Subject: Delivery robot for hospitals and campuses

Hello,

We are a small firm that builds transport robots to order, usually for one hospital, campus or factory at a time. We need a four-wheeled delivery robot that carries goods between buildings by itself. We expect to build about 50 a year, with small changes for most customers.

It carries 30 kg in one tote, 440 x 390 mm in plan and up to 200 mm high, lifted in from above. It must also tow a 200 kg cart on level ground. The cart rolls with 60 N, jerks with up to 300 N, and hitches by an upright 12 mm pin to an eye between 200 and 300 mm above the ground.

Doorways and lifts are tight. Running straight, the robot may be 550 mm wide and 720 mm long, and 800 mm high with its aerials. It has to turn on the spot and move off sideways. We want 6 km/h on the level, and slopes of 15 degrees with the full load, where it must stay put if the power fails. It meets kerbs at an angle, one wheel at a time: 130 mm empty and 40 mm fully loaded, with all four wheels staying on the ground.

Two people lift it into a van, so it should weigh no more than 25 kg empty. It works six hours on a charge, at 24 V like our chargers, in rain and spray. A stop button must cut the drives and bring it to rest without relying on software. Our technician should be able to change a complete wheel unit without opening the body.

We have mills, lathes, welding, a press brake and printers, and the usual outside suppliers for castings, mouldings, sheet work, gears, coatings, rubber and electronics.

Kind regards

## Design

## What the load, slope and kerbs ask

My mass estimate is 10.8 kg for the body, 7.0 for two rockers, 7.2 for four swivelling drives, 3.2 for the wheels and 0.3 for the linkage: 28.5 kg. With 30 kg aboard that is 58.5 kg, or 574 N, so 143 N a wheel. With the load's centre 100 mm above the deck, the whole centre of gravity comes to about 475 mm up; I reckon with 500 mm to be cautious.

- **Slope:** 574 N x sin 15° = 149 N. On 75 mm wheels that is 2.8 Nm each.
- **Kerb of 40 mm, loaded:** with the front pair up, a rear wheel carries about 167 N. Its arm to the kerb's edge is √(75² − 35²) = 66 mm, so it needs 11.1 Nm.
- **Kerb of 130 mm, empty:** the edge is above the axle, so the tyre climbs the face by friction while the other three wheels push. Lifting 70 N with 210 N on the others needs a friction coefficient of √(70/210) = 0.58 at a front wheel, and more at a rear one once the front pair is up.

## Main choices

| Question | Taken | Alternative | Why it loses |
|---|---|---|---|
| Keeping four wheels down | Two rocker beams | A spring at each wheel | A 130 mm kerb moves each spring 33 mm. To keep any of the 70 N on an empty wheel, the rate must stay below 2.1 N/mm; the tote then sinks the deck 35 mm |
| Levelling the body | Balance bar and two struts | Bevel differential between the pivots | A towing jerk pitches the body with 300 N x 131 mm = 39 Nm. Teeth at 30 mm radius would share 1.3 kN; struts 232 mm from the pivots share 170 N |
| Moving sideways | Every wheel steered | Wheels with slanted rollers | Free rollers slide along a kerb that is met at an angle |
| Turning a wheel | Ultrasonic motor, 4:1 | Geared servomotor | A 0.1 Nm servomotor needs about 20:1 and a separate brake to hold its heading |
| Driving a wheel | Gearmotor and spur pair | Gearless hub motor | It would have to make the 11.1 Nm itself, inside a 96 mm bead seat |

## Rockers that share the ground

The wheelbase is 490 mm and the track 450 mm. Each beam turns 9.5° either way on the body. With 19° between the beams, one wheel rises 490 x sin 19° = 160 mm, or about 155 mm once the body's roll is counted. Rubber buffers end the travel.

The beams are solid 12 mm plate, because the wheels stand 81 mm outboard of them and twist them with 143 N x 81 mm = 11.6 Nm each. Each pivot has two 6004 bearings 23 mm apart. A loaded side puts 287 N at the wheels, 123 mm outside the outer bearing. That bearing carries 287 x (123 + 23)/23 = 1.8 kN.

## Steering above the tyre

The steering axis passes through the tyre's middle, so drive force doesn't turn the wheel. Travel is 90° each way. Turned sideways with their motors toward the middle, the front and rear drives still have 192 mm between them. At kerbs over 40 mm the controller turns all four wheels square to the edge, whose direction it takes from the depth camera.

The motor's lining gives 0.18 x 252 N x 27 mm = 1.2 Nm. A spur pair of 24 and 48 teeth and a bevel pair of 16 and 32 make 4:1. At 90% efficiency the peak is 4.3 Nm. Running on at half torque leaves 2.2 Nm. Turning a loaded wheel at rest takes about 0.8 x 143 N x 17 mm = 1.9 Nm, so the continuous margin is thin. Friction holds the angle without power.

Two tapered roller bearings 30202, set back to back, carry the steering shaft. A self-locking nut takes up their play.

## Drive and brake in each wheel unit

A 120 W brushless motor gives 0.38 Nm, and 1.3 Nm for a second. Its 10:1 gearhead and a 28/32 spur pair make 11.4:1. At 85% efficiency the wheel gets 3.7 Nm continuously and 12.6 Nm at peak, against 2.8 and 11.1 needed. At 3,000 rpm the robot runs at 7.4 km/h.

The outer axle bearing sits inside the wheel, 10 mm from the tyre's middle, so wheel load hardly bends the axle. A spring brake of 0.3 Nm on each motor holds 4 x 0.3 x 11.4 / 0.075 m = 183 N against the slope's 149 N. It stops the loaded robot at 0.32 g, or about 0.38 g with gear friction. The robot would tip at 245/500 = 0.49 g, which brakes of 0.4 Nm could already reach. The controller therefore limits the robot to 3 km/h down slopes, which the computer's tilt sensor reports: on 15°, the remaining 183 − 149 = 34 N stop it in 58.5 x 0.83²/(2 x 34) = 0.6 m, against 2.4 m from 6 km/h.

## Body, deck and tow eye

A lower box carries the pivots, wheel drivers and battery. An upper box carries the electronics. The deck roofs the upper box, with a rubber strip round the joint, and its turned-up edges and two stops form a bay of 444 x 394 mm, which leaves 2 mm around the tote.

The tow plate hangs from the lower box's rear wall. At its lower screws 300 N x 101 mm bends a net section of 71.5 x 4.76 mm to 112 MPa. With an empty deck the front wheels lift at about 280 N x 245/254 = 270 N, so I limit the drives to their continuous 4 x 3.7 Nm / 0.075 m = 197 N when towing. The other 103 N of a 300 N jerk then only slow the robot, whose centre of gravity I put about 280 mm up when empty: 300 N x 254 mm − 103 N x 280 mm = 47 Nm, against the 280 N x 245 mm = 69 Nm that would lift the front wheels. This limit, the one on downhill speed and the steering at kerbs are set in the controller, and no robot is released without them.

## Pieces and processes

| Pieces | Material | Process | What it asks of the shape |
|---|---|---|---|
| Deck, boxes, panels, battery tray | Aluminium 5052-H32, 1.52 and 1.9 mm | Laser and bend | Open corners, clinched nuts |
| Tow plate, scanner bracket | Aluminium 5052-H32, 4.76 mm | Laser and bend | 7.5 mm inside radius |
| Beams, leg plates, steering bases, drive cases, pivot housings | Aluminium 6061-T6 | Milled, anodised | Rounded pockets, bores reached from few sides |
| Axles, pivot and steering shafts | 42CrMo4 | Turned, nickel plated | Shoulders that locate the bearings |
| Drive gears, steering pinion | Steel C45 | Turned and hobbed | Run-out for the hob |
| Steering gear | Acetal | Turned and hobbed | Pinned hub |
| Motor stator | Phosphor bronze | Turned, slotted, ground | 72 open slots |
| Side shells | ASA | Thermoformed, routed | Draft on the rim |
| Nose, tail, caps, steering covers | PA12 | Powder printed, painted | Bosses and snaps in one piece; the tail is parted to fit the printer |
| Windows | Tinted resin | Resin printed | Glued flange |

At 50 robots a year, printing and sheet work also let one customer's robot differ from the next. Bearings, gearmotors, bevel gears, tyres, sensors, battery and wheel drivers are bought.

## Power, stop and cables

The battery holds 25.2 V x 18 Ah = 454 Wh. At an estimated 72 W, loaded on the level without a cart, it lasts 6.3 hours. Towing at 6 km/h adds 60 N x 1.67 m/s = 100 W at the wheels alone, which leaves at most 454/172 = 2.6 hours.

The stop button opens the contactor that feeds the drives. Rolling motors can keep that rail alive, so the button also removes each wheel driver's hardware enable. The motors then run free and the brakes close by their springs.

Each leg has one M20 and one M16 plug under the body, so the two can't be swapped. The wheel cable hangs in a free loop long enough for steering and rocker travel.

## Building and changing a leg

Steering and drive units are built on the bench. The lower box is wired while open, and then the upper box, electronics and battery go on. The beams follow with their legs, and the body's covers come last. To change a leg, the technician unscrews two plugs and undoes three M5 screws at the beam; two dowels locate the new one.

## Check against the request

| Target | Result | Verdict |
|---|---|---|
| Tote 440 x 390 mm | Bay 444 x 394 mm | Met, though the tote stands on the deck's screw heads; deck sag under 30 kg to be tested |
| 550 x 720 x 800 mm | 500 wide, 648 long, 692 high with aerial | Met running straight; steered wheels reach about 600 wide |
| 25 kg empty | 28.5 kg | Missed by 3.5 kg |
| Turn on the spot, go sideways | Needs 47° and 90° of steering; has 90° | Met for travel; motor heating to be tested |
| 6 km/h | 7.4 km/h at rated motor speed | Met |
| 15° loaded, hold without power | 3.7 Nm for 2.8; 183 N for 149 | Met |
| Kerbs 130 and 40 mm | 155 mm of travel; 12.6 Nm for 11.1 | To be tested for grip; clearance met only with all four wheels steered square to the kerb while the body stays at an angle, as the tyre then leads the drive case by 75 − 38 = 37 mm. Otherwise a kerb over 90 mm high, met at more than about 20°, can strike a drive motor before its wheel, and one over 44 mm, met at more than about 40°, the drive case. Whether the robot finds the kerb's direction to within 20° is to be tested |
| 200 kg cart, 300 N jerk | 197 N of pull for 60 N; 13 mm eye 254 mm up; plate at 112 MPa, yield at least 159 MPa | Pull and eye met; plate's strength met for a single jerk, its fatigue at the screw holes to be worked out, the sheet wall behind it to be tested; stability met only with the drives limited to 197 N, as an empty robot could otherwise lift its front wheels |
| Six hours at 24 V | 6.3 hours without a cart, at most 2.6 towing | Without a cart to be tested; 5% margin. Missed if it tows throughout: that takes a larger battery, unless the buyer tows for only a small part of the shift, which I have yet to ask. I must also ask whether the 24 V chargers give the 29.4 V that seven lithium-ion cells need |
| Rain and spray | Roofed boxes, but open vents and strut slots; motors, brakes and encoders exposed on the legs, and laser scanner, main switch and charging socket on the body | To be tested, after a sealing class is specified for those exposed parts, which have none yet |
| Stop without software | Contactor, enable line, spring brakes | Met by the circuit; stopping distance to be tested, above all down a 15° slope, where the loaded robot has only 183 − 149 = 34 N left to slow it |
| Wheel unit changed from outside | Two plugs, three screws | To be tested for tool access |

The excess mass comes from four complete steering and drive units, the price of moving in every direction. A question for the buyer: could the robot drive into the van up a ramp of no more than 15°, so that nobody has to lift 28.5 kg? Until the answer is in, the 3.5 kg stay open.

design.py (build123d, millimetres) builds the pieces and their assembly, and ends with product, the parts list, where each made piece names the folder of its shop programs. Part 1 of 4:

FILE: design.py
"""Mighty: a delivery robot on two coupled rockers, with four driven and steered wheels."""

import functools
import math

from build123d import *


# ---------------------------------------------------------------- Axes (level robot: nose to -x, left side to -y)
WHEELBASE, TRACK, AXLE_Z = 490, 450, 75
PIVOT_Z = 385
ROCKER_TRAVEL = 9.5  # each way to the body: one wheel climbs 155 before the buffers touch
ROCKER_POSE = 4.5
STEER_TRAVEL = 90

# ---------------------------------------------------------------- Shell
WALL, SEAM = 2.5, 0.6
NOSE_X, SIDE_Y, TAIL_X = -296, 222, 240
# Rows of the hull: height, nose x, half width, tail x
HULL = [(285, -218, 202, 172), (305, -240, 207.5, 188), (325, -256, 211.5, 201), (355, -272, 215.5, 215), (390, -283, 219, 227),
        (420, -289, 221.2, 234), (445, -292.5, SIDE_Y, 238), (465, -294.5, SIDE_Y, 239.6), (485, -295.6, SIDE_Y, TAIL_X),
        *[(z, NOSE_X, SIDE_Y, TAIL_X) for z in (510, 540, 575, 615)]]
NOSE_BOW, CORNER = 560, 30
CREASE_Z, CREASE_TILT = 565, 4  # the shoulder line rises to the rear
FRONT_LEAN, REAR_LEAN, RIM_DRAFT = 28, 38, 3
FRONT_RIM = [(-330, 535), (-242, 578), (-95, 594), (-25, 552), (300, 552)]
REAR_RIM = [(-700, 400), (-130, 579), (180, 596), (300, 594)]
GROOVE_TIP, GROOVE_Z, GROOVE_TILT, GROOVE_DEPTH, GROOVE_LEAN = -103, 415, 3.4, 15, (30, 36)
SKIRT = [(-262, 372), (-244, 346), (-216, 319), (-186, 294), (0, 293), (141, 303)]
TAIL_SEAM = [(141, 303), (176, 358), (192, 420), (201, 480), (200, 573)]
TAIL_FOOT = [(130, 304), (185, 308), (260, 330)]
MIDDLE_Y = 82  # nose and tail covers lie between the side pieces; the tail is parted here to fit the printer
LOAD, LOAD_PLAY = (440, 390), 2
BAY_X, BAY_Y = (size / 2 + LOAD_PLAY for size in LOAD)
WELL_X, WELL_Y, WELL_NOSE, WELL_R = BAY_X + 3, BAY_Y + 3, 24, 12  # the rim's opening clears the deck's turned-up edges
FRONT_SLOT = [(MIDDLE_Y - 10, 408), (162, 408), (168, 378), (186, 340), (186, 280), (MIDDLE_Y - 10, 280)]
REAR_SLOT_Y, REAR_SLOT_Z = (122, 167), 403
WINDOW = [(105, 528), (198, 532), (198, 491), (152, 489), (138, 497), (105, 497)]
FRONT_CAP = [(105, 474), (175, 474), (175, 443), (105, 443)]
CAP_X, CAP_Z, CAP_W, CAP_H, CAP_R, CAP_SCREW = (-160, 126), 467, 74, 32, 5, 17
PORT_X, PORT_Z, PORT_D, PORT_RIM, PORT_DEPTH = -13, 535, 18, 29, 4
# Rows of the nose's bulge: height, front x
BULGE = [(335, -254), (365, -277), (395, -291), (435, -305), (470, -311), (500, -312), (530, -312)]
BULGE_Y, BULGE_R, BULGE_TOP = 60, 12, [(-325, 489), (-285, 527)]
CHIN_Z, NOSE_EYE_Z = 320, 533
HATCH_Y, HATCH_Z, HATCH_FLOOR = 48, (402, 486), -279
HOOD_X, HOOD_Y, HOOD_Z = (-328, -256), 32, (356, 383)
POD_X, POD_Y, POD_TOP = (-289, -BAY_X - 2), 50, 587
LIP_Z = (492, 556)  # tabs that back the seams
NOSE_POSTS = [(32, 470), (38, 424)]  # y, z of the screws under the hatch
TAIL_POSTS, CORNER_POSTS = [(62, 470), (62, 535)], [(110, 470), (165, 535)]
STOP_AT, SWITCH_AT, JACK_AT = (0, 522), (-26, 482), (26, 482)  # y, z on the tail
AERIAL_AT, AERIAL_Z = (WELL_X + 7.5, 20), 604
ARM, BARB, ARM_W = 1.2, 0.6, 8  # snap arms of caps and hatch
CAP_ARM, CAP_FLOOR, HATCH_ARM, HATCH_ARM_T = 30, 11, (42, 447), 3
PRY_W, PRY_H = 10, 1.2  # notch for a blade in the lower edge of caps and hatch

# ---------------------------------------------------------------- Leg (origin at the wheel's centre, +y inboard)
TYRE_R, TYRE_W, LUGS = AXLE_Z, 42, 36
RIM_R, BEAD_R, BEAD_Y, DISC_Y, RIM_WEB, RIM_WALL = 54, 48, 17, -25, 7, 2
BOLT_CIRCLE, HUB_SQUARE, HUB_D, SPIGOT_D = 66, 12, 26, 36
BEAD_SQUEEZE, BEAD_STRETCH = 2, 1  # the free tyre is so much wider a side, and smaller in radius, than its seat
HUB_PINS = [(-9, 0), (9, 0)]  # they carry the wheel's torque
SPOKE_R, SPOKE_W = (28, 42), 2.4
WHEEL_WINDOW_R, WHEEL_RIB, DISC_POCKET = (21.5, 44.5), 17, 5.5  # through the inner rim, and into the back of the disc
CASE_Y, LID_Y, INBOARD = 45, 66, 75
CASE_X, CASE_FOOT, CASE_TOP, CASE_BEVEL = 38, -31, 105, 19
DRIVE_MODULE, DRIVE_TEETH, GEARHEAD = 1.5, (28, 32), 10
MOTOR_Z = DRIVE_MODULE * sum(DRIVE_TEETH) / 2
MOTOR_W, MOTOR_CIRCLE, MOTOR_PILOT, GEARHEAD_L, MOTOR_L = 60, 70, 26, 28, 46
BRAKE_L = 14  # the last part of the motor's length
AXLE_D, AXLE_SHOULDER, GEAR_Y = 12, 6, (54.5, 66.5)  # the outer bearing lies inside the wheel
SEAL_D, SEAL_Y = 16, (-1, 3.5)  # V-ring VA-16: its shaft, and its fitted width of 4.5
HOUSING_D, HOUSING_FLANGE, HOUSING_T, HOUSING_CIRCLE = 34, 53, 4, 44
AXLE_END, AXLE_FLOAT, AXLE_BORE = GEAR_Y[1] + 6, 0.2, (8, -6)
CASE_ROOM, CASE_FLOOR, PINION_ROOM_Z = [(28, 90), (28, 66), (34.5, 60)], 52, 21
LID_POCKETS, LID_POCKET_DEPTH = [((-20, 20), (62, 90)), ((16.5, 33.5), (26, 64)), ((15, 27), (-16, 14))], 6.5
PINION_Y = 49
LID_SCREWS = [(x, z) for x in (-32.5, 32.5) for z in (-3, 82)]
LID_DOWELS = [(-33, 8), (33, 70)]
SWIVEL_X, SWIVEL_Y, SWIVEL_Z, SWIVEL_BEVEL = 32, -20, 89, 3
SWIVEL_MID = (SWIVEL_Z + CASE_TOP) / 2
SWIVEL_POCKET, BASE_POCKET = ((14.5, 28.5), (-15, 26), 9), ((-30, 30), (32, 49), 5)  # from below
SWIVEL_SCREWS, SWIVEL_DOWELS = [(-21, SWIVEL_MID), (21, SWIVEL_MID)], [(-9, SWIVEL_MID), (9, SWIVEL_MID)]
KINGPIN_FLANGE, KINGPIN_Z, KINGPIN_SQUARE, KINGPIN_BORE = 34, 100, 17, (8, 128)
KINGPIN_THREAD, KINGPIN_END = (10, 1), 160  # diameter and pitch for the adjusting nut
STOP_R, STOP_PIN, STOP_SLOT, STOP_DEPTH, STOP_OVER, HOME_ANGLE, HOME_GAP = 25, 6, 7.2, 4, 3, 45, 0.5
BASE_X, BASE_Y, BASE_Z = 33, (-20, 65), (107, 133)
CUP_W, CONE_W, CIRCLIP_T, CIRCLIP_GROOVE = 10, 11, 1.5, (37, 1.6)  # rings of the 30202, and DIN 472 for a 35 bore
SHIELD_T = 0.3
WELL_OF_BASE = ((-19, 19), (34, 80), 115)  # room for the spur gear
BEVEL_TEETH, SPUR_TEETH, STEER_MODULE = (16, 32), (24, 48), 1
LAY_Z = 153
USM_Z = LAY_Z + STEER_MODULE * sum(SPUR_TEETH) / 2
BEVEL_Z = (BASE_Z[1] + 1.6, 146.5)
BLOCK_Y, BLOCK_FOOT, BLOCK_R = (27.5, 45.5), 5, 12.5
BLOCK_SCREWS, BLOCK_DOWELS = [(-26, 40), (26, 40)], [(-26, 32), (26, 32)]
BEVEL_PIN_Y, SPUR_Y, SPUR_PIN_Y, USM_PINION_Y = 22.5, (48, 55, 64), 51.5, (47, 54, 64)
PLATE_TOP, EAR_X, EAR_TOP = 245, 11, 262
PLATE_SCREWS = [(x, z) for x in (-26, 26) for z in (114, 127)]
PLATE_DOWELS, SENSOR_WAYS, SENSOR_WAY_W = [(-10, 111), (10, 111)], [(-30, 146), (30, 146)], 4  # the lead is laid in from the edge
BEAM_SCREWS, BEAM_DOWELS = [(20, 254), (20, 240), (-24, 237)], [(26, 232), (-13, 236)]
PLATE_WINDOWS = [(0, USM_Z - 21), (0, USM_Z + 21)]
COVER_X, COVER_WALL, COVER_R = 36, 2.85, 4
COVER = [(-23, 100), (-23, 159), (-15, 167), (32, 185), (36, 191), (36, 206), (45, 221), (90, 221)]
COVER_FOOT, COVER_SCREW_Z = 111, 120.5
COVER_FRONT_SCREWS = [(-17, COVER_SCREW_Z), (17, COVER_SCREW_Z)]
COVER_SIDE_SCREWS, COVER_CORNER_SCREW = [(70, COVER_SCREW_Z), (70, 204)], (-7, COVER_SCREW_Z)
COVER_RECESS = (16, 7, 0.6)  # between the front screws

# ---------------------------------------------------------------- Ultrasonic motor (z from its mounting face)
USM_W, USM_SQUARE, USM_FLANGE, USM_H, USM_PILOT = 66, 56, 3.5, 27, 22
USM_ROOM, USM_CEILING, USM_COVER_CIRCLE, NOTCH_W = 60, 18, 65.6, 8
STATOR_D, STATOR_Z, STATOR_SEAT, STATOR_CIRCLE = (20, 34, 44, 58), (6, 11.5), 7, 27
STATOR_TEETH, STATOR_SLOT, STATOR_SLOT_DEPTH = 72, 0.8, 1.8
ROTOR_D, ROTOR_Z, ROTOR_CIRCLE, ROTOR_LIP, LINING_T = 56, (13, 14.5), 15, 2, 0.5
THRUST_Z = (17, 24)  # the 608 that passes the preload to the shaft
# Two disc springs DIN 2093 C 20 in series, free height 1.15 each, give 252 N as fitted, and 230 to 268 N if the stack is 0.25 off either way
DISC_SPRING, DISC_FITTED = (20, 10.2, 0.5), 0.675
USM_SHAFT, USM_FLAT = (-28, 38), 3.5
ENCODER_EARS, ENCODER_HUB_D, ENCODER_SCREW_Z = 37, 13, 6

# ---------------------------------------------------------------- Suspension
BEAM_Y = (TRACK / 2 - INBOARD - 12, TRACK / 2 - INBOARD)
BEAM_END, BEAM_FOOT, BEAM_KNEE, BEAM_ARCH = 278, 301, (212, 128), 355
BUFFER_X, BUFFER_H, BUFFER_D = 110, 10, 20
SEAT_W, SEAT_H, SEAT_Y, SEAT_SCREW_Y = 15, 10, (113, 186), (120, 180)
CROWN_SQUARE, STUB_FLANGE = 18, 40
PIVOT_BLOCK, PIVOT_Y, TIE_SCREWS = 56, 70, [(y, z) for y in (-90, 90) for z in (-19, 19)]
PIVOT_SQUARE, PIVOT_BORE = 42, (13, 103)
STRUT_FOOT, BAR_Z, BAR_X, BAR_PIVOT_SQUARE = (-232, 345), 495, (-221, -209), 25
BAR_HOLES = [(36, 24), (63, 20), (86, 16), (105, 12)]  # place and diameter
BALL_OFFSET = 6.1  # a washer and half the ball's width
STRUT_Y = BEAM_Y[0] - BALL_OFFSET
STRUT_L = math.dist(STRUT_FOOT, (BAR_X[0] - BALL_OFFSET, BAR_Z))
ROD_END_L, ROD_END_FREE = 36, 23

# ---------------------------------------------------------------- Frame
THIN, THICK, HEAVY, HEAVY_BEND, FLANGE, FLANGE_HOLE = 1.52, 1.9, 4.76, 7.5, 18, 10
DECK_Z, UPPER_Z, LOWER_Z, TRAY_Z = 560, 440, 345, 270
UPPER_X, UPPER_Y, LOWER_X, LOWER_Y = (-245, 215), 190, (-225, 195), 110
UPPER_TOP = DECK_Z - THICK
DECK_EDGE, DECK_EAVE, DECK_SEAL = 16, 3, (2.5, 6, 0.3)  # turned-up edges, overhang beyond the box's walls, the seal's section and squeeze
LOAD_STOP_Y, LOAD_STOP_FOOT, LOAD_STOP_SCREW = 86, 22, 11
CARGO_NUTS = [(x, y * (UPPER_Y - FLANGE_HOLE)) for x in (-150, 150) for y in (-1, 1)]  # M5, for a container or lashing eyes
DECK_SIDE_SCREWS = [(x, y * (UPPER_Y - FLANGE_HOLE)) for x in (-195, -10, 175) for y in (-1, 1)]
END_X = (UPPER_X[0] + FLANGE_HOLE, UPPER_X[1] - FLANGE_HOLE)
END_Y, END_FLANGE, PANEL_Z = (-75, 75), 106, (462, 536)
FLOOR_SCREWS = [(x, y * (LOWER_Y + FLANGE_HOLE)) for x in (-175, -32, 32, 165) for y in (-1, 1)]
TAB, TAB_HOLE, TAB_PLAY, TAB_Z = 19, 12, 0.2, (356, 426)  # corner tabs of the lower box; they fold past the end walls, and the screws draw them shut
TAB_SCREWS = [(y * (LOWER_Y - TAB_HOLE), z) for y in (-1, 1) for z in (TAB_Z[0] + FLANGE_HOLE, TAB_Z[1] - FLANGE_HOLE)]
TAB_X = (LOWER_X[0] - TAB_PLAY - THICK, LOWER_X[1] + TAB_PLAY + THICK)
BATTERY, TRAY_SCREWS = (200, 136, 68), [(x, y) for x in (-34, 34) for y in (-80.5, 80.5)]
BATTERY_PLUG, PLUG_Z, PLUG_NOSE = (26, 24, 16), 43, (8, 20, 10)  # the height is from the pack's underside
WHEEL_DRIVER, WHEEL_DRIVER_AT = (76, 56, 26), (95, 68)
WHEEL_SOCKET_AT, STEER_SOCKET_AT, BATTERY_GROMMET = (168, 88), (150, 30), (118, 0)
WHEEL_SOCKET, STEER_SOCKET = 20, 16  # threads of the legs' two connectors, which can't be mixed up
SOCKET_H, SOCKET_L, LEG_PLUG = 16, 17, (9, 42)  # from the floor's top: the socket's back and its thread, the plug's two ends
CONTACTOR_AT, BUSBAR_AT, FUSE_AT = (18, -30), (-38, 0), (17, 30)  # on the upper floor, open to view when the deck is off
CONTACTOR, BUSBAR, FUSE = (34, 40, 42), (70, 36, 24), (50, 24, 24)
TOW_Z, TOW_HALF, TOW_TONGUE = 254, [(22, 284), (44, 345, 20), (44, 366, 20), (24, 430, 8)], 264  # it ends just where the skirt still hides it
TOW_EYE, TOW_SCREWS = (245, 0), [(-32, 357), (0, 357), (32, 357), (-14, 420), (14, 420)]
COMPUTER, COMPUTER_AT = (110, 110, 38), (-125, 0)
CONTROL_BOARD, CONTROL_AT, DRIVER_BOARD, DRIVER_AT, BOARD_EDGE, BOARD_T, STANDOFF = (130, 100), (120, 0), (110, 56), (100, 140), 4, 1.6, 8
# Plugs on the boards, from each board's middle
CONTROL_PLUGS = {"supply": (52, -24), "stop": (52, 0), "coil": (-54, -14), "computer power": (-54, 14), "computer data": (-54, 0)}
WHEEL_PLUGS, STEERING_PLUGS, LAMP_PLUG = {-1: (-54, 30), 1: (-38, 42)}, {-1: (-20, 42), 1: (-2, 42)}, (16, 42)  # front and rear, on each side
DRIVER_PLUGS = {"supply": (-39, 21), "bus": (50, 6), "motor": (0, 19), "encoder": (30, 22), "home": (41, 22)}
FAN_AT, FAN_W, FAN_SQUARE, LAMP_AT = (75, 472), 40, 32, (162, 511)
CAMERA_SCREWS, SCANNER_WAY, EYE_WAY = [(-12, -12), (12, -12)], (-32, 364), (0, 541)
SCANNER_X, SCANNER_Z, SCANNER_SQUARE = -298, 371, 36
BRACKET_SCREWS, HOOD_SCREWS = [(-18, 414), (18, 414)], [(-263, -19), (-263, 19)]
DEPTH_SCREWS, POD_SCREWS, RECEIVER_AT, POD_WAY = [(-274, -22), (-274, 22)], [(-255, -40), (-255, 40)], (-243, -16), (-233, 18)
PLUG_WAY = (18, 9)  # a slot that passes a USB plug, closed by a split grommet
MOUND_D, MOUND_TOP, MOUND_OFFSET = 365, 200, (-48, -24)

PITCH = {2: 0.4, 2.5: 0.45, 3: 0.5, 4: 0.7, 5: 0.8, 6: 1, 8: 1.25}
CLEAR = {2: 2.4, 2.5: 2.9, 3: 3.4, 4: 4.5, 5: 5.5, 6: 6.6}
CLINCH = {3: (4.2, 6.3, 1.5), 4: (5.4, 7.9, 2), 5: (6.4, 8.7, 2)}  # hole, body, height
BEARINGS = {"688": (8, 16, 5), "608": (8, 22, 7), "6901": (12, 24, 6), "6001": (12, 28, 8), "6004": (20, 42, 12), "30202": (15, 35, 11.75),
            "F698": (8, 19, 6, 22, 1.5), "F6902": (15, 28, 7, 30.5, 1.5)}
BEARING_GRIP, SMALL_GRIP = 0.01, 0.006  # of each pressed ring, and on the 8 mm shafts: bores N7, journals k6
BEARING_SLIP = 0.02  # of a journal g6 that slides in by hand, so that nothing is pressed through the balls
SEATS = {kind: sizes[1] - BEARING_GRIP for kind, sizes in BEARINGS.items()}
LEAD = 0.5  # lead-in chamfer of seats, spigots and shaft ends
DOWEL_SLIP = 0.03  # the dowels within a leg are pressed into one piece, and the other slides on by holes reamed so much larger
STOP_GRIP, CROSS_PIN_GRIP = 0.02, 0.01  # the stop pin and the lay shaft's cross pins (m6) hold by their press alone, in holes reamed so much smaller
DOWEL_POSITION = 0.02  # zone of the drive lid's dowel holes, which stand far apart: in case and lid they share a set-up with the bores


# ================================================================ Helpers
def block(x, y, z):
    """A box between two limits on each axis."""
    return Solid.make_box(*(abs(b - a) for a, b in (x, y, z)), Plane((min(x), min(y), min(z))))


def outline(points, radius=0):
    """A closed outline; a third number rounds that corner, radius all the others."""
    with BuildSketch() as sketch:
        with BuildLine():
            Polyline(*[p[:2] for p in points], close=True)
        make_face()
        for p in points:
            if r := (p[2] if len(p) > 2 else radius):
                fillet(sketch.vertices().sort_by_distance((*p[:2], 0))[0], r)
    return sketch.face()


def prism(face, axis, start, end):
    """An outline drawn in (y, z), (x, z) or (x, y), run along x, y or z."""
    plane, way = {"x": (Plane.YZ.offset(start), (1, 0, 0)), "y": (Plane.XZ.offset(-start), (0, 1, 0)), "z": (Plane.XY.offset(start), (0, 0, 1))}[axis]
    return Solid.extrude(plane * face, Vector(way) * (end - start))


def rod(d, axis, at, start, end):
    """A cylinder along x, y or z through the point at of the two other axes."""
    return prism(Face(Wire.make_circle(d / 2, Plane((*at, 0)))), axis, start, end)


def shifted(points, by):
    """A polyline moved to its right by the distance by, with mitred corners."""
    ways = [(Vector(*b[:2]) - Vector(*a[:2])).normalized() for a, b in zip(points, points[1:])]
    out = []
    for p, a, b in zip(points, [ways[0], *ways], [*ways, ways[-1]]):
        step = Vector(a.Y + b.Y, -a.X - b.X) * (by / (1 + a.dot(b)))
        out.append((p[0] + step.X, p[1] + step.Y))
    return out


def grown(face, by):
    return Face(face.outer_wire().offset_2d(by))


def rounded_box(x, y, radius):
    return outline([(x[0], y[0]), (x[1], y[0]), (x[1], y[1]), (x[0], y[1])], radius)


def left(points):
    return [(-p[0], *p[1:]) for p in points]


def mirrored(part):
    with BuildPart() as other:
        add(part)
        mirror(about=Plane.XZ, mode=Mode.REPLACE)
    return other.part


def square(side, centre=(0, 0)):
    return [(centre[0] + u * side / 2, centre[1] + v * side / 2) for u in (-1, 1) for v in (-1, 1)]


def ring_of(diameter, count, start=0, centre=(0, 0)):
    return [(centre[0] + diameter / 2 * cos(start + 360 * k / count), centre[1] + diameter / 2 * sin(start + 360 * k / count)) for k in range(count)]


def both(points):
    """The points and their mirror images in the first coordinate."""
    return [*left(points), *points]


def quartered(point):
    return [(u * point[0], v * point[1]) for v in (-1, 1) for u in (-1, 1)]


def spot(axis, at, level):
    return {"x": (level, *at), "y": (at[0], level, at[1]), "z": (*at, level)}[axis]


def unit(axis, sign=1):
    return Vector(spot(axis, (0, 0), math.copysign(1, sign)))


def drill(axis, points, d, start, end):
    """Feature: plain holes."""
    add([rod(d, axis, p, start, end) for p in points], mode=Mode.SUBTRACT)


def tap(axis, points, d, start, depth):
    """Feature: blind threads; the core hole goes three pitches further."""
    drill(axis, points, d, start, start + depth)
    drill(axis, points, d - PITCH[d], start, start + depth + math.copysign(3 * PITCH[d], depth))


def seat(axis, at, d, start, end, lead=LEAD):
    """Feature: a bore with a lead-in at its start."""
    drill(axis, [at], d, start, end)
    add(Solid.make_cone(d / 2 + lead, d / 2, lead, Plane(spot(axis, at, start), z_dir=unit(axis, end - start))), mode=Mode.SUBTRACT)


def turn(points):
    """Feature: a half section (r, z, chamfer) revolved about z."""
    corners = []
    for before, p, after in zip([points[-1], *points], points, [*points[1:], points[0]]):
        here = Vector(*p[:2])
        corners += [tuple(here + (Vector(*q[:2]) - here).normalized() * p[2])[:2] for q in (before, after)] if len(p) > 2 else [p]
    revolve(Plane.XZ * outline(corners), Axis.Z)


def journal(kind):
    """The radius of a shaft where a bearing is pressed on."""
    bore = BEARINGS[kind][0]
    return (bore + (BEARING_GRIP if bore > 10 else SMALL_GRIP)) / 2


def slip_journal(kind):
    """The radius of a shaft where it slides into a bearing."""
    return (BEARINGS[kind][0] - BEARING_SLIP) / 2


def keyway(width, floor, z):
    """Feature: a shaft's keyway, open toward +x."""
    add(prism(Pos(0, sum(z) / 2) * slot_face(z[1] - z[0], width, 90), "x", floor, floor + 4), mode=Mode.SUBTRACT)


def slot_face(length, width, turned=0):
    with BuildSketch() as sketch:
        SlotOverall(length, width, rotation=turned)
    return sketch.face()


def bent(points, t, radius=None):
    """The section of a bent sheet: points run along one face, the metal lies to their right; the inside radius is t unless given."""
    other, radius = shifted(points, t), radius or t
    outer = [(Vector(*b) - Vector(*a)).cross(Vector(*c) - Vector(*b)).Z < 0 for a, b, c in zip(points, points[1:], points[2:])]
    radii = lambda side: [0, *(radius + t if o == side else radius for o in outer), 0]
    return outline([(*p, r) for p, r in zip(points, radii(True))] + [(*p, r) for p, r in zip(other, radii(False))][::-1])


def tan(degrees):
    return math.tan(math.radians(degrees))


def cos(degrees):
    return math.cos(math.radians(degrees))


def sin(degrees):
    return math.sin(math.radians(degrees))


# ================================================================ Skin
def plan(nose, half, tail, bow=NOSE_BOW, r=CORNER):
    """The hull seen from above: a bowed nose, straight sides and tail, round corners."""
    centre = Vector(nose + bow, 0)
    hub = centre + Vector(-math.sqrt((bow - r) ** 2 - (half - r) ** 2), half - r)
    touch = centre + (hub - centre) * (bow / (bow - r))
    with BuildSketch() as sketch:
        with BuildLine():
            ThreePointArc((touch.X, -touch.Y), (nose, 0), touch)
            for side in (1, -1):
                RadiusArc((touch.X, side * touch.Y), (hub.X, side * half), side * r)
                Line((hub.X, side * half), (tail - r, side * half))
                RadiusArc((tail - r, side * half), (tail, side * (half - r)), side * r)
            Line((tail, half - r), (tail, r - half))
        make_face()
    return sketch.face()


def top_plan(inset):
    return plan(NOSE_X + inset, SIDE_Y - inset, TAIL_X - inset, NOSE_BOW - inset, CORNER - inset)


@functools.cache
def hull(inset=0.0):
    sections = []
    for k, (z, *row) in enumerate(HULL):
        a, b = HULL[max(k - 1, 0)], HULL[min(k + 1, len(HULL) - 1)]
        sizes = [v + way * inset * math.hypot(1, (q - p) / (b[0] - a[0])) for v, way, p, q in zip(row, (1, -1, -1), a[1:], b[1:])]
        sections.append(Pos(0, 0, z) * plan(*sizes, NOSE_BOW - inset, CORNER - inset).outer_wire())
    return Solid.make_loft(sections)


def shoulder(lean, drop, height, inset):
    """The facet that leans in above the crease."""
    crease = Plane.XY.offset(CREASE_Z - drop).rotated((0, -CREASE_TILT, 0))
    return Solid.make_loft([crease.offset(h) * top_plan(h * tan(lean) + inset / cos(lean)).outer_wire() for h in (-330, -12, height)], ruled=True)


def over_rim(line, inset):
    """All that lies above the rim, whose face rises toward the middle for draft."""
    edge = shifted(line, inset)
    face = outline([*edge, (edge[-1][0], 700), (edge[0][0], 700)])
    rim_y = WELL_Y + 10
    return Solid.make_loft([Pos(0, y, (rim_y - max(abs(y), MIDDLE_Y)) * tan(RIM_DRAFT)) * (Plane.XZ * face).outer_wire() for y in (-300, -MIDDLE_Y + 4, MIDDLE_Y - 4, 300)],
                           ruled=True)


def waist(inset):
    """Two cones that meet at the root of the groove, which opens toward the tail."""
    root = Plane.XY.offset(GROOVE_Z).rotated((0, -GROOVE_TILT, 0))
    closing = GROOVE_DEPTH / (TAIL_X - GROOVE_TIP)
    sections = []
    for h, lean in ((-260, GROOVE_LEAN[0]), (0, sum(GROOVE_LEAN) / 2), (260, GROOVE_LEAN[1])):
        out = abs(h) * tan(lean) - inset / cos(lean)
        tail, nose = TAIL_X - GROOVE_DEPTH - 5 + out, NOSE_X - 60
        half = lambda x: SIDE_Y - 1.5 - closing * (x - GROOVE_TIP) + out
        sections.append(root.offset(h) * outline([(nose, -half(nose), 0), (tail, -half(tail)), (tail, half(tail)), (nose, half(nose), 0)], CORNER - 10 + out).outer_wire())
    return Solid.make_loft(sections, ruled=True)


@functools.cache
def skin(inset=0.0):
    """The body's outer shape, or the room inside a wall as thick as inset."""
    with BuildPart() as rear_rim:
        add(shoulder(REAR_LEAN, 1, 32 - inset * 1.4, inset))
        add(over_rim(REAR_RIM, inset), mode=Mode.SUBTRACT)
    with BuildPart() as sky:
        add(over_rim(FRONT_RIM, inset))
        add(rear_rim.part, mode=Mode.SUBTRACT)
    with BuildPart() as body:
        add(hull(inset))
        add(shoulder(FRONT_LEAN, 0, 46, inset), mode=Mode.INTERSECT)
        add(sky.part, mode=Mode.SUBTRACT)
        add(waist(inset), mode=Mode.INTERSECT)
        slope = (PORT_RIM - PORT_D - 2) / 2 / PORT_DEPTH
        floor = PORT_D / 2 + 1 + inset * (math.hypot(1, slope) - slope)
        for side in (1, -1):  # dished camera ports
            add(Solid.make_cone(floor, floor + 10 * slope, 10, Plane((PORT_X, side * (SIDE_Y - PORT_DEPTH - inset), PORT_Z), z_dir=(0, side, 0))), mode=Mode.SUBTRACT)
    return body.part


def well():
    """The rim's opening: bowed at the nose, square at the tail."""
    with BuildSketch() as sketch:
        add(plan(NOSE_X + WELL_NOSE, WELL_Y, WELL_X, NOSE_BOW - WELL_NOSE, WELL_R))
        add(rounded_box((0, WELL_X), (-WELL_Y, WELL_Y), 0))
    return sketch.face()


def cap_outline(x, play=0.0):
    return rounded_box((x - CAP_W / 2 - play, x + CAP_W / 2 + play), (CAP_Z - CAP_H / 2 - play, CAP_Z + CAP_H / 2 + play), CAP_R + play)


def side_outline():
    """The side shell seen from the side: skirt below, tail seam behind."""
    top = TAIL_SEAM[-1][1]
    return outline([(-340, SKIRT[0][1]), (*SKIRT[0], 0), (*SKIRT[1], 120), (*SKIRT[2], 120), (*SKIRT[3], 30), (*SKIRT[4], 1200), TAIL_SEAM[0],
                    *[(*p, 200) for p in TAIL_SEAM[1:-1]], (*TAIL_SEAM[-1], 6), (270, top), (270, 640), (-340, 640)])


def front_slot():
    return outline([(*p, r) for p, r in zip(left(FRONT_SLOT), (0, 8, 60, 0, 0, 0))])


def window_outline():
    return outline(left(WINDOW), 6)


def front_cap_outline():
    return outline(left(FRONT_CAP), CAP_R)


@functools.cache
def shell_wall():
    with BuildPart() as wall:
        add(skin())
        add(skin(WALL), mode=Mode.SUBTRACT)
        add(prism(well(), "z", 556, 700), mode=Mode.SUBTRACT)
    return wall.part


@functools.cache
def make_side_shell_left():
    with BuildPart() as shell:
        add(shell_wall())
        add(prism(side_outline(), "y", -300, -MIDDLE_Y - SEAM), mode=Mode.INTERSECT)
        add(block((150, 300), (-WELL_Y, 0), (500, 700)), mode=Mode.SUBTRACT)
        add([prism(face, "x", -340, -200) for face in (front_slot(), window_outline(), front_cap_outline())], mode=Mode.SUBTRACT)
        add([prism(cap_outline(x, SEAM), "y", -240, -200) for x in CAP_X], mode=Mode.SUBTRACT)
        add(rod(PORT_D, "y", (PORT_X, PORT_Z), -240, -200), mode=Mode.SUBTRACT)
    return shell.part


def make_side_shell_right():
    return mirrored(make_side_shell_left())


def seam_lip(x, y, joined):
    """Feature: a tab behind a seam, and the block that ties it to its own wall."""
    add([block(x, y, LIP_Z), block(*joined, LIP_Z)])


def tail_side():
    """The tail seen from the side."""
    return outline([*TAIL_FOOT, (TAIL_FOOT[-1][0], 640), (TAIL_FOOT[0][0], 640)])


def tail_posts(points):
    """Feature: bosses with inserts that stand on the rear panel."""
    add([rod(11, "x", p, UPPER_X[1], TAIL_X - WALL + 1) for p in points])
    drill("x", points, 5, UPPER_X[1], UPPER_X[1] + 9)


@functools.cache
def make_tail_corner_left():
    with BuildPart() as corner:
        add(shell_wall())
        add(prism(tail_side(), "y", -300, -MIDDLE_Y - SEAM), mode=Mode.INTERSECT)
        add(prism(grown(side_outline(), SEAM), "y", -310, -WELL_Y + SEAM), mode=Mode.SUBTRACT)
        add(block((100, 172), (-WELL_Y - 1, 0), (250, 700)), mode=Mode.SUBTRACT)
        add(block((100, WELL_X + 0.5), (-WELL_Y - 1, 0), (565, 700)), mode=Mode.SUBTRACT)
        add(prism(rounded_box([-y for y in REAR_SLOT_Y], (250, REAR_SLOT_Z), 6), "x", 100, 300), mode=Mode.SUBTRACT)
        tail_posts(left(CORNER_POSTS))
        seam_x, inner = TAIL_SEAM[-1][0], -SIDE_Y + WALL
        seam_lip((seam_x - 9, seam_x + 8), (inner + 0.5, inner + 2.5), ((seam_x + 3, seam_x + 8), (inner - 1, inner + 1)))
    return corner.part


def make_tail_corner_right():
    return mirrored(make_tail_corner_left())


def make_tail_cover():
    with BuildPart() as cover:
        add(shell_wall())
        add(prism(tail_side(), "y", -MIDDLE_Y, MIDDLE_Y), mode=Mode.INTERSECT)
        add(prism(rounded_box((-48, 48), (250, LOWER_Z + 4), 8), "x", 100, 300), mode=Mode.SUBTRACT)  # for the tow plate
        tail_posts(both(TAIL_POSTS))
        add(rod(14, "z", AERIAL_AT, AERIAL_Z - 18, AERIAL_Z))
        drill("z", [AERIAL_AT], 7, AERIAL_Z, AERIAL_Z - 10)
        drill("z", [AERIAL_AT], 4, AERIAL_Z, AERIAL_Z - 24)
        add([rod(d, "x", at, TAIL_X - 3, TAIL_X + 0.5) for d, at in ((40, STOP_AT), (28, SWITCH_AT), (18, JACK_AT))])  # flat lands
        drill("x", [STOP_AT], 22.4, TAIL_X - 5, TAIL_X + 5)  # IEC 60947-5-1 mounting hole
        drill("x", [JACK_AT], 8.4, TAIL_X - 5, TAIL_X + 5)
        add(block((TAIL_X - 5, TAIL_X + 5), (SWITCH_AT[0] - 9.55, SWITCH_AT[0] + 9.55), (SWITCH_AT[1] - 6.4, SWITCH_AT[1] + 6.4)), mode=Mode.SUBTRACT)
    return cover.part


@functools.cache
def bulge(inset=0.0):
    sections = []
    for z, x in shifted(BULGE, -inset):
        half = BULGE_Y - inset * 0.75
        sections.append(Pos(0, 0, z) * outline([(x, -half, BULGE_R - inset), (x + 36, -half - 18), (x + 36, half + 18), (x, half, BULGE_R - inset)]).outer_wire())
    brow = shifted(BULGE_TOP, inset)
    with BuildPart() as nose:
        add(Solid.make_loft(sections))
        add(prism(outline([*brow, (-230, brow[1][1]), (-230, 560), (brow[0][0], 560)]), "y", -100, 100), mode=Mode.SUBTRACT)
    return nose.part


@functools.cache
def nose_body(inset=0.0):
    with BuildPart() as nose:
        add(skin(inset))
        add(block((-340, -200), (-MIDDLE_Y - 20 - inset, MIDDLE_Y + 20 + inset), (CHIN_Z - 5 - inset, 640)), mode=Mode.INTERSECT)
        add(bulge(inset))
    return nose.part


def hatch_outline(play=0.0):
    return rounded_box((-HATCH_Y - play, HATCH_Y + play), (HATCH_Z[0] - play, HATCH_Z[1] + play), 8 + play)


def make_nose_cover():
    walls = (UPPER_X[0], LOWER_X[0])
    eye = [(y, NOSE_EYE_Z + z) for y, z in CAMERA_SCREWS]
    with BuildPart() as recess:
        add(nose_body(WALL / 2))
        add(prism(hatch_outline(SEAM + 2), "x", -340, HATCH_FLOOR + WALL), mode=Mode.INTERSECT)
    with BuildPart() as cover:
        add(nose_body())
        add(nose_body(WALL), mode=Mode.SUBTRACT)
        add(block((-340, -235), (-MIDDLE_Y, MIDDLE_Y), (CHIN_Z, 640)), mode=Mode.INTERSECT)
        add(prism(well(), "z", 556, 700), mode=Mode.SUBTRACT)
        add(recess.part)
        add(prism(hatch_outline(SEAM), "x", -340, HATCH_FLOOR), mode=Mode.SUBTRACT)
        for post, wall in zip(NOSE_POSTS, walls):
            add([rod(12.5, "x", p, HATCH_FLOOR + 1, wall) for p in both([post])])
            drill("x", both([post]), 8.4, HATCH_FLOOR - 1, wall - 3)
            drill("x", both([post]), CLEAR[4], HATCH_FLOOR, wall)
        for side in (1, -1):
            add(block((HATCH_FLOOR - 1, HATCH_FLOOR + 4), (side * (HATCH_ARM[0] + 0.1), side * (HATCH_ARM[0] - HATCH_ARM_T - BARB - 0.5)),
                      (HATCH_ARM[1] - ARM_W / 2 - 0.4, HATCH_ARM[1] + ARM_W / 2 + 0.4)), mode=Mode.SUBTRACT)
        add([rod(8, "x", p, NOSE_X + WALL - 1, NOSE_X + 20) for p in eye])  # the camera's bosses
        drill("x", eye, 4, NOSE_X + 20, NOSE_X + 13)
        drill("x", [(0, NOSE_EYE_Z)], 16.8, -330, NOSE_X + 8)
        add(prism(rounded_box((-HOOD_Y - 1, HOOD_Y + 1), (300, HOOD_Z[1] + 1), 3), "x", -340, -230), mode=Mode.SUBTRACT)
        add(block((-340, -230), (-POD_Y - SEAM, POD_Y + SEAM), (DECK_Z - 3, 640)), mode=Mode.SUBTRACT)
    return cover.part


def snap_arm(root, edge, thick):
    """The section of an arm that hangs from root. Its barb points to +x and catches at the level edge, with a back at 60 degrees that lets go when prised."""
    catch = edge + 0.05
    return outline([(-thick, root), (0, root), (0, catch), (BARB, catch - BARB / tan(60)), (BARB, catch - 1), (-0.3, catch - 3.5), (-thick, catch - 3.5)])


def make_nose_hatch():
    with BuildPart() as posts:
        add([rod(6, "x", (y, z), -330, HATCH_FLOOR) for y in (-41, 41) for z in (HATCH_Z[0] + 7, HATCH_Z[1] - 7)])
        for side in (1, -1):
            arm = Plane((0, side * HATCH_ARM[0], HATCH_ARM[1]), (0, side, 0), (0, 0, side)) * snap_arm(330, -HATCH_FLOOR - WALL, HATCH_ARM_T)
            extrude(arm, ARM_W / 2, both=True)
        add(bulge(WALL / 2).fuse(block((-290, -260), (-60, 60), (395, 495))), mode=Mode.INTERSECT)
    with BuildPart() as hatch:
        add(bulge())
        add(bulge(WALL), mode=Mode.SUBTRACT)
        add(prism(hatch_outline(), "x", -340, HATCH_FLOOR - 5), mode=Mode.INTERSECT)
        add(posts.part)
        add(block((-340, HATCH_FLOOR), (-PRY_W / 2, PRY_W / 2), (HATCH_Z[0] - 1, HATCH_Z[0] + PRY_H)), mode=Mode.SUBTRACT)
    return hatch.part


def inlay(face):
    """A pane that fills an opening of the front wall, on a flange that is glued behind it."""
    with BuildPart() as flange:
        add(prism(grown(face, 4), "x", -320, -225))
        add(hull(WALL + 0.15), mode=Mode.INTERSECT)
    with BuildPart() as pane:
        add(prism(grown(face, -SEAM), "x", -320, -225))
        add(hull(0.3), mode=Mode.INTERSECT)
        add(flange.part)
        add(hull(WALL + 1.8), mode=Mode.SUBTRACT)
    return pane.part


@functools.cache
def make_window_left():
    return inlay(window_outline())


def make_window_right():
    return mirrored(make_window_left())


@functools.cache
def make_front_cap_left():
    return inlay(front_cap_outline())


def make_front_cap_right():
    return mirrored(make_front_cap_left())


def cap_face(play=0.0):
    return Pos(0, -CAP_Z) * cap_outline(0, play)


def make_shell_mount():
    """Glued behind a cap's opening, it takes the side shell's screws; z = 0 on the shell's face."""
    ledge, foot, screws = -WALL - 0.1, UPPER_Y - SIDE_Y, both([(CAP_SCREW, 0)])
    with BuildPart() as mount:
        add(prism(cap_face(5), "z", ledge, ledge - 2))
        add(prism(cap_face(-1), "z", ledge, -CAP_FLOOR - 2))
        add([rod(12.5, "z", p, -CAP_FLOOR, foot) for p in screws])
        add(prism(cap_face(-3), "z", 0, -CAP_FLOOR), mode=Mode.SUBTRACT)
        drill("z", screws, 8.4, 0, foot + 3)
        drill("z", screws, CLEAR[4], 0, foot)
        add(block((-PRY_W / 2, PRY_W / 2), (-CAP_H / 2 - SEAM, -CAP_H / 2 + 4), (0, ledge - 5)), mode=Mode.SUBTRACT)  # the blade gets behind the cap here
        for side in (1, -1):
            add(block((side * (CAP_ARM + 0.1), side * (CAP_ARM - ARM - BARB - 0.5)), (-ARM_W / 2 - 0.4, ARM_W / 2 + 0.4), (0, foot)), mode=Mode.SUBTRACT)
    return mount.part


def make_side_cap():
    with BuildPart() as cap:
        extrude(cap_face(), WALL + 0.1, dir=(0, 0, -1))
        chamfer(cap.edges().group_by(Axis.Z)[-1], 0.6)
        add(block((-PRY_W / 2, PRY_W / 2), (-CAP_H / 2 - 1, -CAP_H / 2 + PRY_H), (1, -WALL - 1)), mode=Mode.SUBTRACT)
        for side in (1, -1):
            extrude(Plane((side * CAP_ARM, 0, 0), (side, 0, 0), (0, -side, 0)) * snap_arm(-1, -CAP_FLOOR - 2, ARM), ARM_W / 2, both=True)
    return cap.part


def make_scanner_hood():
    top, screw_z = HOOD_Z[1], SCANNER_Z + HEAVY
    with BuildPart() as hood:
        extrude(Pos(0, 0, HOOD_Z[0]) * outline([(HOOD_X[0], -HOOD_Y, 8), (HOOD_X[1], -HOOD_Y), (HOOD_X[1], HOOD_Y), (HOOD_X[0], HOOD_Y, 8)]), top - HOOD_Z[0])
        chamfer([e for e in hood.edges().group_by(Axis.Z)[-1] if e.center().X < HOOD_X[1] - 1], 3)
        add(prism(rounded_box((HOOD_X[0] + WALL, 0), (-HOOD_Y + WALL, HOOD_Y - WALL), 5.5), "z", 300, top - 3.5), mode=Mode.SUBTRACT)
        add([rod(9, "z", p, screw_z, top - 1) for p in HOOD_SCREWS])
        drill("z", HOOD_SCREWS, 4, screw_z, screw_z + 5.5)
    return hood.part


def make_camera_pod():
    section = lambda inset: outline([(-POD_Y + inset, DECK_Z - inset), (POD_Y - inset, DECK_Z - inset), (POD_Y - inset, POD_TOP - inset, 9 - inset),
                                     (-POD_Y + inset, POD_TOP - inset, 9 - inset)])
    with BuildPart() as pod:
        add(prism(section(0), "x", *POD_X))
        fillet([e for e in pod.edges().group_by(Axis.X)[0] if e.center().Z > DECK_Z + 1], 2)
        add(prism(section(WALL), "x", POD_X[0] + WALL, POD_X[1] - WALL), mode=Mode.SUBTRACT)
        add(prism(rounded_box((-41, 41), (DECK_Z + 4, POD_TOP - 6), 7), "x", POD_X[0] - 1, POD_X[0] + 5), mode=Mode.SUBTRACT)
        add([rod(9, "z", p, DECK_Z, POD_TOP - 1.5) for p in POD_SCREWS])
        drill("z", POD_SCREWS, 4, DECK_Z, DECK_Z + 7)
    return pod.part


def make_steering_cover():
    def boot(inset):
        side = shifted(COVER, inset)
        with BuildPart() as solid:
            add(prism(outline([*side, (side[-1][0], side[0][1])]), "x", -COVER_X + inset, COVER_X - inset))
            edges = [e for e in solid.edges() if abs(e.center().X) > 1 and e.center().Z > side[0][1] + 1 and e.center().Y < side[-1][0] - 1]
            chamfer(edges, COVER_R - inset * 0.6)
        return solid.part
    with BuildPart() as cover:
        add(boot(0))
        add(boot(COVER_WALL), mode=Mode.SUBTRACT)
        add(block((-50, 50), (-30, INBOARD), (COVER_FOOT, 240)), mode=Mode.INTERSECT)
        add(block((-COVER_X + COVER_WALL - 0.01, COVER_X - COVER_WALL + 0.01), (BASE_Y[1] - 0.3, 90), (210, 240)), mode=Mode.SUBTRACT)
        drill("y", COVER_FRONT_SCREWS, CLEAR[3], -30, -10)
        drill("x", [*COVER_SIDE_SCREWS, COVER_CORNER_SCREW], CLEAR[3], -50, 50)
        width, height, depth = COVER_RECESS
        add(prism(Pos(0, COVER_SCREW_Z) * rounded_box((-width / 2, width / 2), (-height / 2, height / 2), 1), "y", -30, COVER[0][0] + depth), mode=Mode.SUBTRACT)
    return cover.part


# ================================================================ Gears
def flank(teeth, module, radius, backlash):
    """Half the angle that an involute tooth takes at a radius."""
    base = module * teeth / 2 * cos(20)
    involute = lambda r: math.sqrt(max(r * r / base ** 2 - 1, 0)) - math.acos(min(base / r, 1))
    return (math.pi / 2 - backlash / module) / teeth + involute(module * teeth / 2) - involute(radius)


def spur(teeth, module, backlash=0.1):
    """A spur gear's section, a tooth on +x."""
    pitch = module * teeth / 2
    root, tip = pitch - 1.25 * module, pitch + module
    low = max(pitch * cos(20), root + 0.3 * module)
    with BuildSketch() as sketch:
        with BuildLine():
            for k in range(teeth):
                at = lambda r, side, k=k, more=0: (r * math.cos(a := 2 * math.pi * k / teeth + side * (flank(teeth, module, r, backlash) + more)), r * math.sin(a))
                foot = 0.15 * module / root
                Line(at(root, -1, more=foot), at(low, -1))
                ThreePointArc(at(low, -1), at(pitch, -1), at(tip, -1))
                Line(at(tip, -1), at(tip, 1))
                ThreePointArc(at(tip, 1), at(pitch, 1), at(low, 1))
                Polyline(at(low, 1), at(root, 1, more=foot), at(root, -1, k + 1, foot))
        make_face()
    return sketch.face()


def bevel_gear(teeth, mate, hub):
    """Feature: a straight bevel gear with its apex at the origin, lying toward +z; hub: the rest of its half section."""
    m, angle = STEER_MODULE, math.atan2(teeth, mate)
    cone = m * math.hypot(teeth, mate) / 2
    along, up = Vector(math.sin(angle), 0, math.cos(angle)), Vector(math.cos(angle), 0, -math.sin(angle))
    inner = 1 - 5.5 / cone
    corner = lambda h, f=1: tuple((along * cone + up * h) * f)[::2]
    turn([*hub, corner(-2 * m), corner(m), corner(m, inner), corner(-1.8 * m, inner)])
    virtual = teeth / math.cos(angle)
    r = m * virtual / 2
    side = [(q * math.sin(a := math.pi / virtual - flank(virtual, m, q, 0.12)), q * math.cos(a) - r) for q in (r + m * h for h in (-1.25, -0.6, -0.3, 0, 0.35, 0.7, 1.25))]
    gap = [along * cone + up * h + Vector(0, w, 0) for w, h in [*side, *left(side)[::-1]]]
    cutter = Solid.make_loft([Wire.make_polygon([p * f for p in gap]) for f in (inner - 0.08, 1.06)], ruled=True)
    add([cutter.rotate(Axis.Z, 360 * (k + 0.5) / teeth) for k in range(teeth)], mode=Mode.SUBTRACT)

# ================================================================ Wheel and its drive (round pieces lie along z, which points inboard)
def hub_bolts():
    return ring_of(BOLT_CIRCLE, 4)


def wheel_windows():
    """Four sectors between the bolts."""
    with BuildSketch() as sketch:
        Circle(WHEEL_WINDOW_R[1])
        Circle(WHEEL_WINDOW_R[0], mode=Mode.SUBTRACT)
        for turned in (0, 90):
            Rectangle(2 * RIM_R, WHEEL_RIB, rotation=turned, mode=Mode.SUBTRACT)
        fillet(sketch.vertices(), 5)
    return sketch.faces()


def make_hub_disc():
    with BuildPart() as disc:
        turn([(0, DISC_Y), (RIM_R - 6, DISC_Y), (RIM_R, DISC_Y + 4), (RIM_R, -BEAD_Y, LEAD), (SPIGOT_D / 2 - 0.02, -BEAD_Y), (SPIGOT_D / 2 - 0.02, -BEAD_Y + 4, LEAD),
              (HUB_D / 2, -BEAD_Y + 4, LEAD), (HUB_D / 2, -BEAD_Y), (0, -BEAD_Y)])
        drill("z", hub_bolts(), 13, DISC_Y, DISC_Y + 5)
        drill("z", hub_bolts(), CLEAR[5], DISC_Y, 0)
        drill("z", square(HUB_SQUARE), 7.6, DISC_Y, DISC_Y + 4)
        drill("z", square(HUB_SQUARE), CLEAR[4], DISC_Y, 0)
        drill("z", HUB_PINS, 4.1, -BEAD_Y, -BEAD_Y - 4.5)
        add([prism(face, "z", -BEAD_Y, -BEAD_Y - DISC_POCKET) for face in wheel_windows()], mode=Mode.SUBTRACT)
        with BuildSketch(Plane.XY.offset(DISC_Y)):
            with PolarLocations(sum(SPOKE_R) / 2, 4, 45):
                SlotCenterToCenter(SPOKE_R[1] - SPOKE_R[0], SPOKE_W)
        extrude(amount=1, mode=Mode.SUBTRACT)
    return disc.part


def make_inner_rim():
    web = -BEAD_Y + RIM_WEB
    with BuildPart() as rim:
        turn([(SPIGOT_D / 2, -BEAD_Y, LEAD), (BEAD_R, -BEAD_Y, 1), (BEAD_R, BEAD_Y), (RIM_R, BEAD_Y), (RIM_R, BEAD_Y + 3, 1), (BEAD_R - RIM_WALL, BEAD_Y + 3, 1),
              (BEAD_R - RIM_WALL, web), (SPIGOT_D / 2, web)])
        drill("z", hub_bolts(), 5, -BEAD_Y, web)
        add([prism(face, "z", -BEAD_Y, web) for face in wheel_windows()], mode=Mode.SUBTRACT)
    return rim.part


def make_axle():
    with BuildPart() as axle:
        seated = AXLE_SHOULDER + BEARINGS["6001"][2]
        turn([(0, -BEAD_Y), (HUB_D / 2 - 0.02, -BEAD_Y, LEAD), (HUB_D / 2 - 0.02, SEAL_Y[0], LEAD), (SEAL_D / 2, SEAL_Y[0]), (SEAL_D / 2, AXLE_SHOULDER, 0.3),
              (journal("6001"), AXLE_SHOULDER), (journal("6001"), seated), (slip_journal("6901"), seated + 1), (slip_journal("6901"), AXLE_END - 0.1, LEAD), (0, AXLE_END - 0.1)])
        drill("z", HUB_PINS, 4, -BEAD_Y, -BEAD_Y + 7.5)
        tap("z", square(HUB_SQUARE), 4, -BEAD_Y, 9.5)
        drill("z", [(0, 0)], AXLE_BORE[0], -BEAD_Y, AXLE_BORE[1])
        tap("z", [(0, 0)], 4, AXLE_END - 0.1, -8.5)
        keyway(4, AXLE_D / 2 - 2.5, GEAR_Y)  # DIN 6885
    return axle.part


def housing_screws():
    return ring_of(HOUSING_CIRCLE, 4, 45)


def make_axle_housing():
    """It carries the outer bearing into the wheel, 10 from the tyre's middle and 60 from the inner one: a blow of 2 kN stays within the 6001's static rating."""
    tube, flange, end, seated = HOUSING_D / 2, HOUSING_FLANGE / 2, CASE_Y + 4, AXLE_SHOULDER + BEARINGS["6001"][2]
    lip, bore = SEAL_D / 2 + 0.5, SEATS["6001"] / 2
    with BuildPart() as housing:
        turn([(lip, SEAL_Y[1]), (tube, SEAL_Y[1], 1), (tube, CASE_Y - HOUSING_T, 1), (flange, CASE_Y - HOUSING_T, LEAD), (flange, CASE_Y, LEAD), (tube - 0.02, CASE_Y),
              (tube - 0.02, end, LEAD), (bore + 0.3, end, LEAD), (bore + 0.3, seated + 1), (bore, seated), (bore, AXLE_SHOULDER), (11.5, AXLE_SHOULDER),
              (11.5, AXLE_SHOULDER - 0.5), (lip, AXLE_SHOULDER - 0.5)])
        drill("z", housing_screws(), CLEAR[4], CASE_Y - HOUSING_T, CASE_Y)
    return housing.part


def make_axle_sleeve():
    """The end screw clamps both inner rings and the gear through it."""
    start, bore = AXLE_SHOULDER + BEARINGS["6001"][2], AXLE_D / 2 + 0.1
    with BuildPart() as sleeve:
        turn([(bore, start), (SEAL_D / 2 - 0.2, start, 0.3), (SEAL_D / 2 - 0.2, GEAR_Y[0], 0.3), (bore, GEAR_Y[0])])
    return sleeve.part


def make_axle_gear():
    with BuildPart() as gear:
        extrude(Pos(0, 0, GEAR_Y[0] + 1) * spur(DRIVE_TEETH[1], DRIVE_MODULE), GEAR_Y[1] - GEAR_Y[0] - 2)
        add([rod(17, "z", (0, 0), GEAR_Y[0], GEAR_Y[1] - 1), rod(15.6, "z", (0, 0), *GEAR_Y)])
        seat("z", (0, 0), AXLE_D + 0.03, *GEAR_Y)
        add(block((0, AXLE_D / 2 + 1.8), (-2.01, 2.01), GEAR_Y), mode=Mode.SUBTRACT)  # DIN 6885
        drill("z", ring_of(27.5, 6, 30), 9, *GEAR_Y)
    return gear.part


def make_drive_pinion():
    teeth_y = (GEAR_Y[0] + 1.5, GEAR_Y[1] - 1)
    with BuildPart() as pinion:
        extrude(Pos(0, 0, teeth_y[0]) * spur(DRIVE_TEETH[0], DRIVE_MODULE), teeth_y[1] - teeth_y[0])
        add(rod(22, "z", (0, 0), PINION_Y, teeth_y[0]))
        seat("z", (0, 0), 10.02, teeth_y[1], PINION_Y)
        add(block((0, 6.4), (-1.51, 1.51), (PINION_Y, teeth_y[1])), mode=Mode.SUBTRACT)  # DIN 6885
        drill("y", [(0, PINION_Y + 3.5)], 3, 0, 12)
        drill("z", ring_of(29, 8, 22.5), 5.5, *teeth_y)
    return pinion.part


def case_outline():
    foot = CASE_FOOT + CASE_BEVEL
    return outline([(-CASE_X, CASE_TOP, 2), (-CASE_X, foot), (CASE_BEVEL - CASE_X, CASE_FOOT), (CASE_X - CASE_BEVEL, CASE_FOOT), (CASE_X, foot), (CASE_X, CASE_TOP, 2)], 4)


def gear_room():
    half = [*CASE_ROOM, (CASE_ROOM[2][0], PINION_ROOM_Z), (CASE_ROOM[0][0], 15), (CASE_ROOM[0][0], -13, 20), (13, -28, 20)]
    return outline([*left(half), *half[::-1]], 7)


def pinion_room():
    half = [*CASE_ROOM, (CASE_ROOM[2][0], PINION_ROOM_Z)]
    return outline([*left(half), *half[::-1]], 7)


def lid_pockets():
    return [rounded_box(*LID_POCKETS[0], 5), *(rounded_box((side * x[0], side * x[1]), z, 5) for x, z in LID_POCKETS[1:] for side in (-1, 1))]


def motor_screws():
    return ring_of(MOTOR_CIRCLE, 4, 45, (0, MOTOR_Z))


def make_drive_case():
    with BuildPart() as case:
        add(prism(case_outline(), "y", CASE_Y, LID_Y))
        add([prism(gear_room(), "y", CASE_FLOOR, LID_Y), prism(pinion_room(), "y", PINION_Y - 1, LID_Y)], mode=Mode.SUBTRACT)
        seat("y", (0, 0), HOUSING_D, CASE_Y, CASE_FLOOR)
        drill("y", housing_screws(), 4, CASE_Y, CASE_FLOOR)
        tap("y", LID_SCREWS, 4, LID_Y, -9)
        drill("y", LID_DOWELS, 3, LID_Y, LID_Y - 7)
        drill("y", SWIVEL_SCREWS, CLEAR[6], CASE_Y, LID_Y)
        drill("y", SWIVEL_DOWELS, 5 + DOWEL_SLIP, CASE_Y, LID_Y)
    return case.part


def make_drive_lid():
    with BuildPart() as lid:
        add(prism(case_outline(), "y", LID_Y, INBOARD))
        seat("y", (0, 0), SEATS["6901"], LID_Y, AXLE_END + AXLE_FLOAT)
        drill("y", [(0, 0)], 20, LID_Y, INBOARD)
        add([prism(face, "y", LID_Y, LID_Y + LID_POCKET_DEPTH) for face in lid_pockets()], mode=Mode.SUBTRACT)
        seat("y", (0, MOTOR_Z), MOTOR_PILOT, INBOARD, LID_Y)
        drill("y", motor_screws(), 4, LID_Y, INBOARD)
        drill("y", LID_DOWELS, 3 + DOWEL_SLIP, LID_Y, INBOARD)
        for points, d, head, depth in ((LID_SCREWS, 4, 7.6, 4.5), (SWIVEL_SCREWS, 6, 11, 6)):
            drill("y", points, CLEAR[d], LID_Y, INBOARD)
            drill("y", points, head, INBOARD, INBOARD - depth)
    return lid.part


# ================================================================ Steering
def swivel_pockets():
    x, y, _ = SWIVEL_POCKET
    return [rounded_box((side * x[0], side * x[1]), y, 5) for side in (-1, 1)]


def make_swivel_plate():
    half = [(SWIVEL_X - SWIVEL_BEVEL, SWIVEL_Y), (SWIVEL_X, SWIVEL_Y + SWIVEL_BEVEL), (SWIVEL_X, CASE_Y)]
    with BuildPart() as plate:
        add(prism(outline([*left(half)[::-1], *half]), "z", SWIVEL_Z, CASE_TOP))
        seat("z", (0, 0), KINGPIN_FLANGE, CASE_TOP, KINGPIN_Z)
        add([prism(face, "z", SWIVEL_Z, SWIVEL_Z + SWIVEL_POCKET[2]) for face in swivel_pockets()], mode=Mode.SUBTRACT)
        drill("z", square(KINGPIN_SQUARE), CLEAR[4], SWIVEL_Z, CASE_TOP)
        drill("z", square(KINGPIN_SQUARE), 7.6, SWIVEL_Z, SWIVEL_Z + 4.5)
        drill("z", [(0, STOP_R)], STOP_PIN - STOP_GRIP, SWIVEL_Z, CASE_TOP)
        tap("y", SWIVEL_SCREWS, 6, CASE_Y, -13)
        drill("y", SWIVEL_DOWELS, 5, CASE_Y, CASE_Y - 10)
    return plate.part


# The kingpin's tapered roller bearings stand back to back on a circlip. Their load centres are 18 apart: a blow of 1.9 kN at the axle stays within their 14 kN
CIRCLIP_Z = BEVEL_Z[0] - BEARINGS["30202"][2] - CIRCLIP_T / 2
KINGPIN_SHOULDER = CIRCLIP_Z - CIRCLIP_T / 2 - BEARINGS["30202"][2] - SHIELD_T


def make_steering_shaft():
    """A self-locking nut on its end draws the bevel gear's hub on the upper cone, takes up the bearings' play, and stays as set."""
    flange, step = KINGPIN_FLANGE / 2 - 0.02, BEVEL_Z[0] - 0.4
    with BuildPart() as shaft:
        turn([(0, KINGPIN_Z), (flange, KINGPIN_Z, LEAD), (flange, KINGPIN_Z + 6, LEAD), (10, KINGPIN_Z + 6, 1), (10, KINGPIN_SHOULDER), (slip_journal("30202"), KINGPIN_SHOULDER),
              (slip_journal("30202"), step, LEAD), (4.99, step), (4.99, KINGPIN_END, 0.8), (0, KINGPIN_END)])
        drill("z", square(KINGPIN_SQUARE), 4, KINGPIN_Z, KINGPIN_Z + 6)
        drill("z", [(0, 0)], KINGPIN_BORE[0], KINGPIN_Z, KINGPIN_BORE[1])
        keyway(3, 3.2, (BEVEL_Z[0] + 2, BEVEL_Z[0] + 10))  # DIN 6885
    return shaft.part


def stop_slot():
    reach = STEER_TRAVEL + STOP_OVER
    with BuildSketch() as sketch:
        with BuildLine():
            arc = CenterArc((0, 0), STOP_R, 90 - reach, 2 * reach)
        SlotArc(arc, STOP_SLOT)
    return sketch.face()


def base_wells():
    return [rounded_box(*WELL_OF_BASE[:2], 6), *(rounded_box(x, (-2, 25), 3.5) for x in ((-30.5, -21.5), (21.5, 30.5)))]


def base_pocket():
    return rounded_box(*BASE_POCKET[:2], 6)
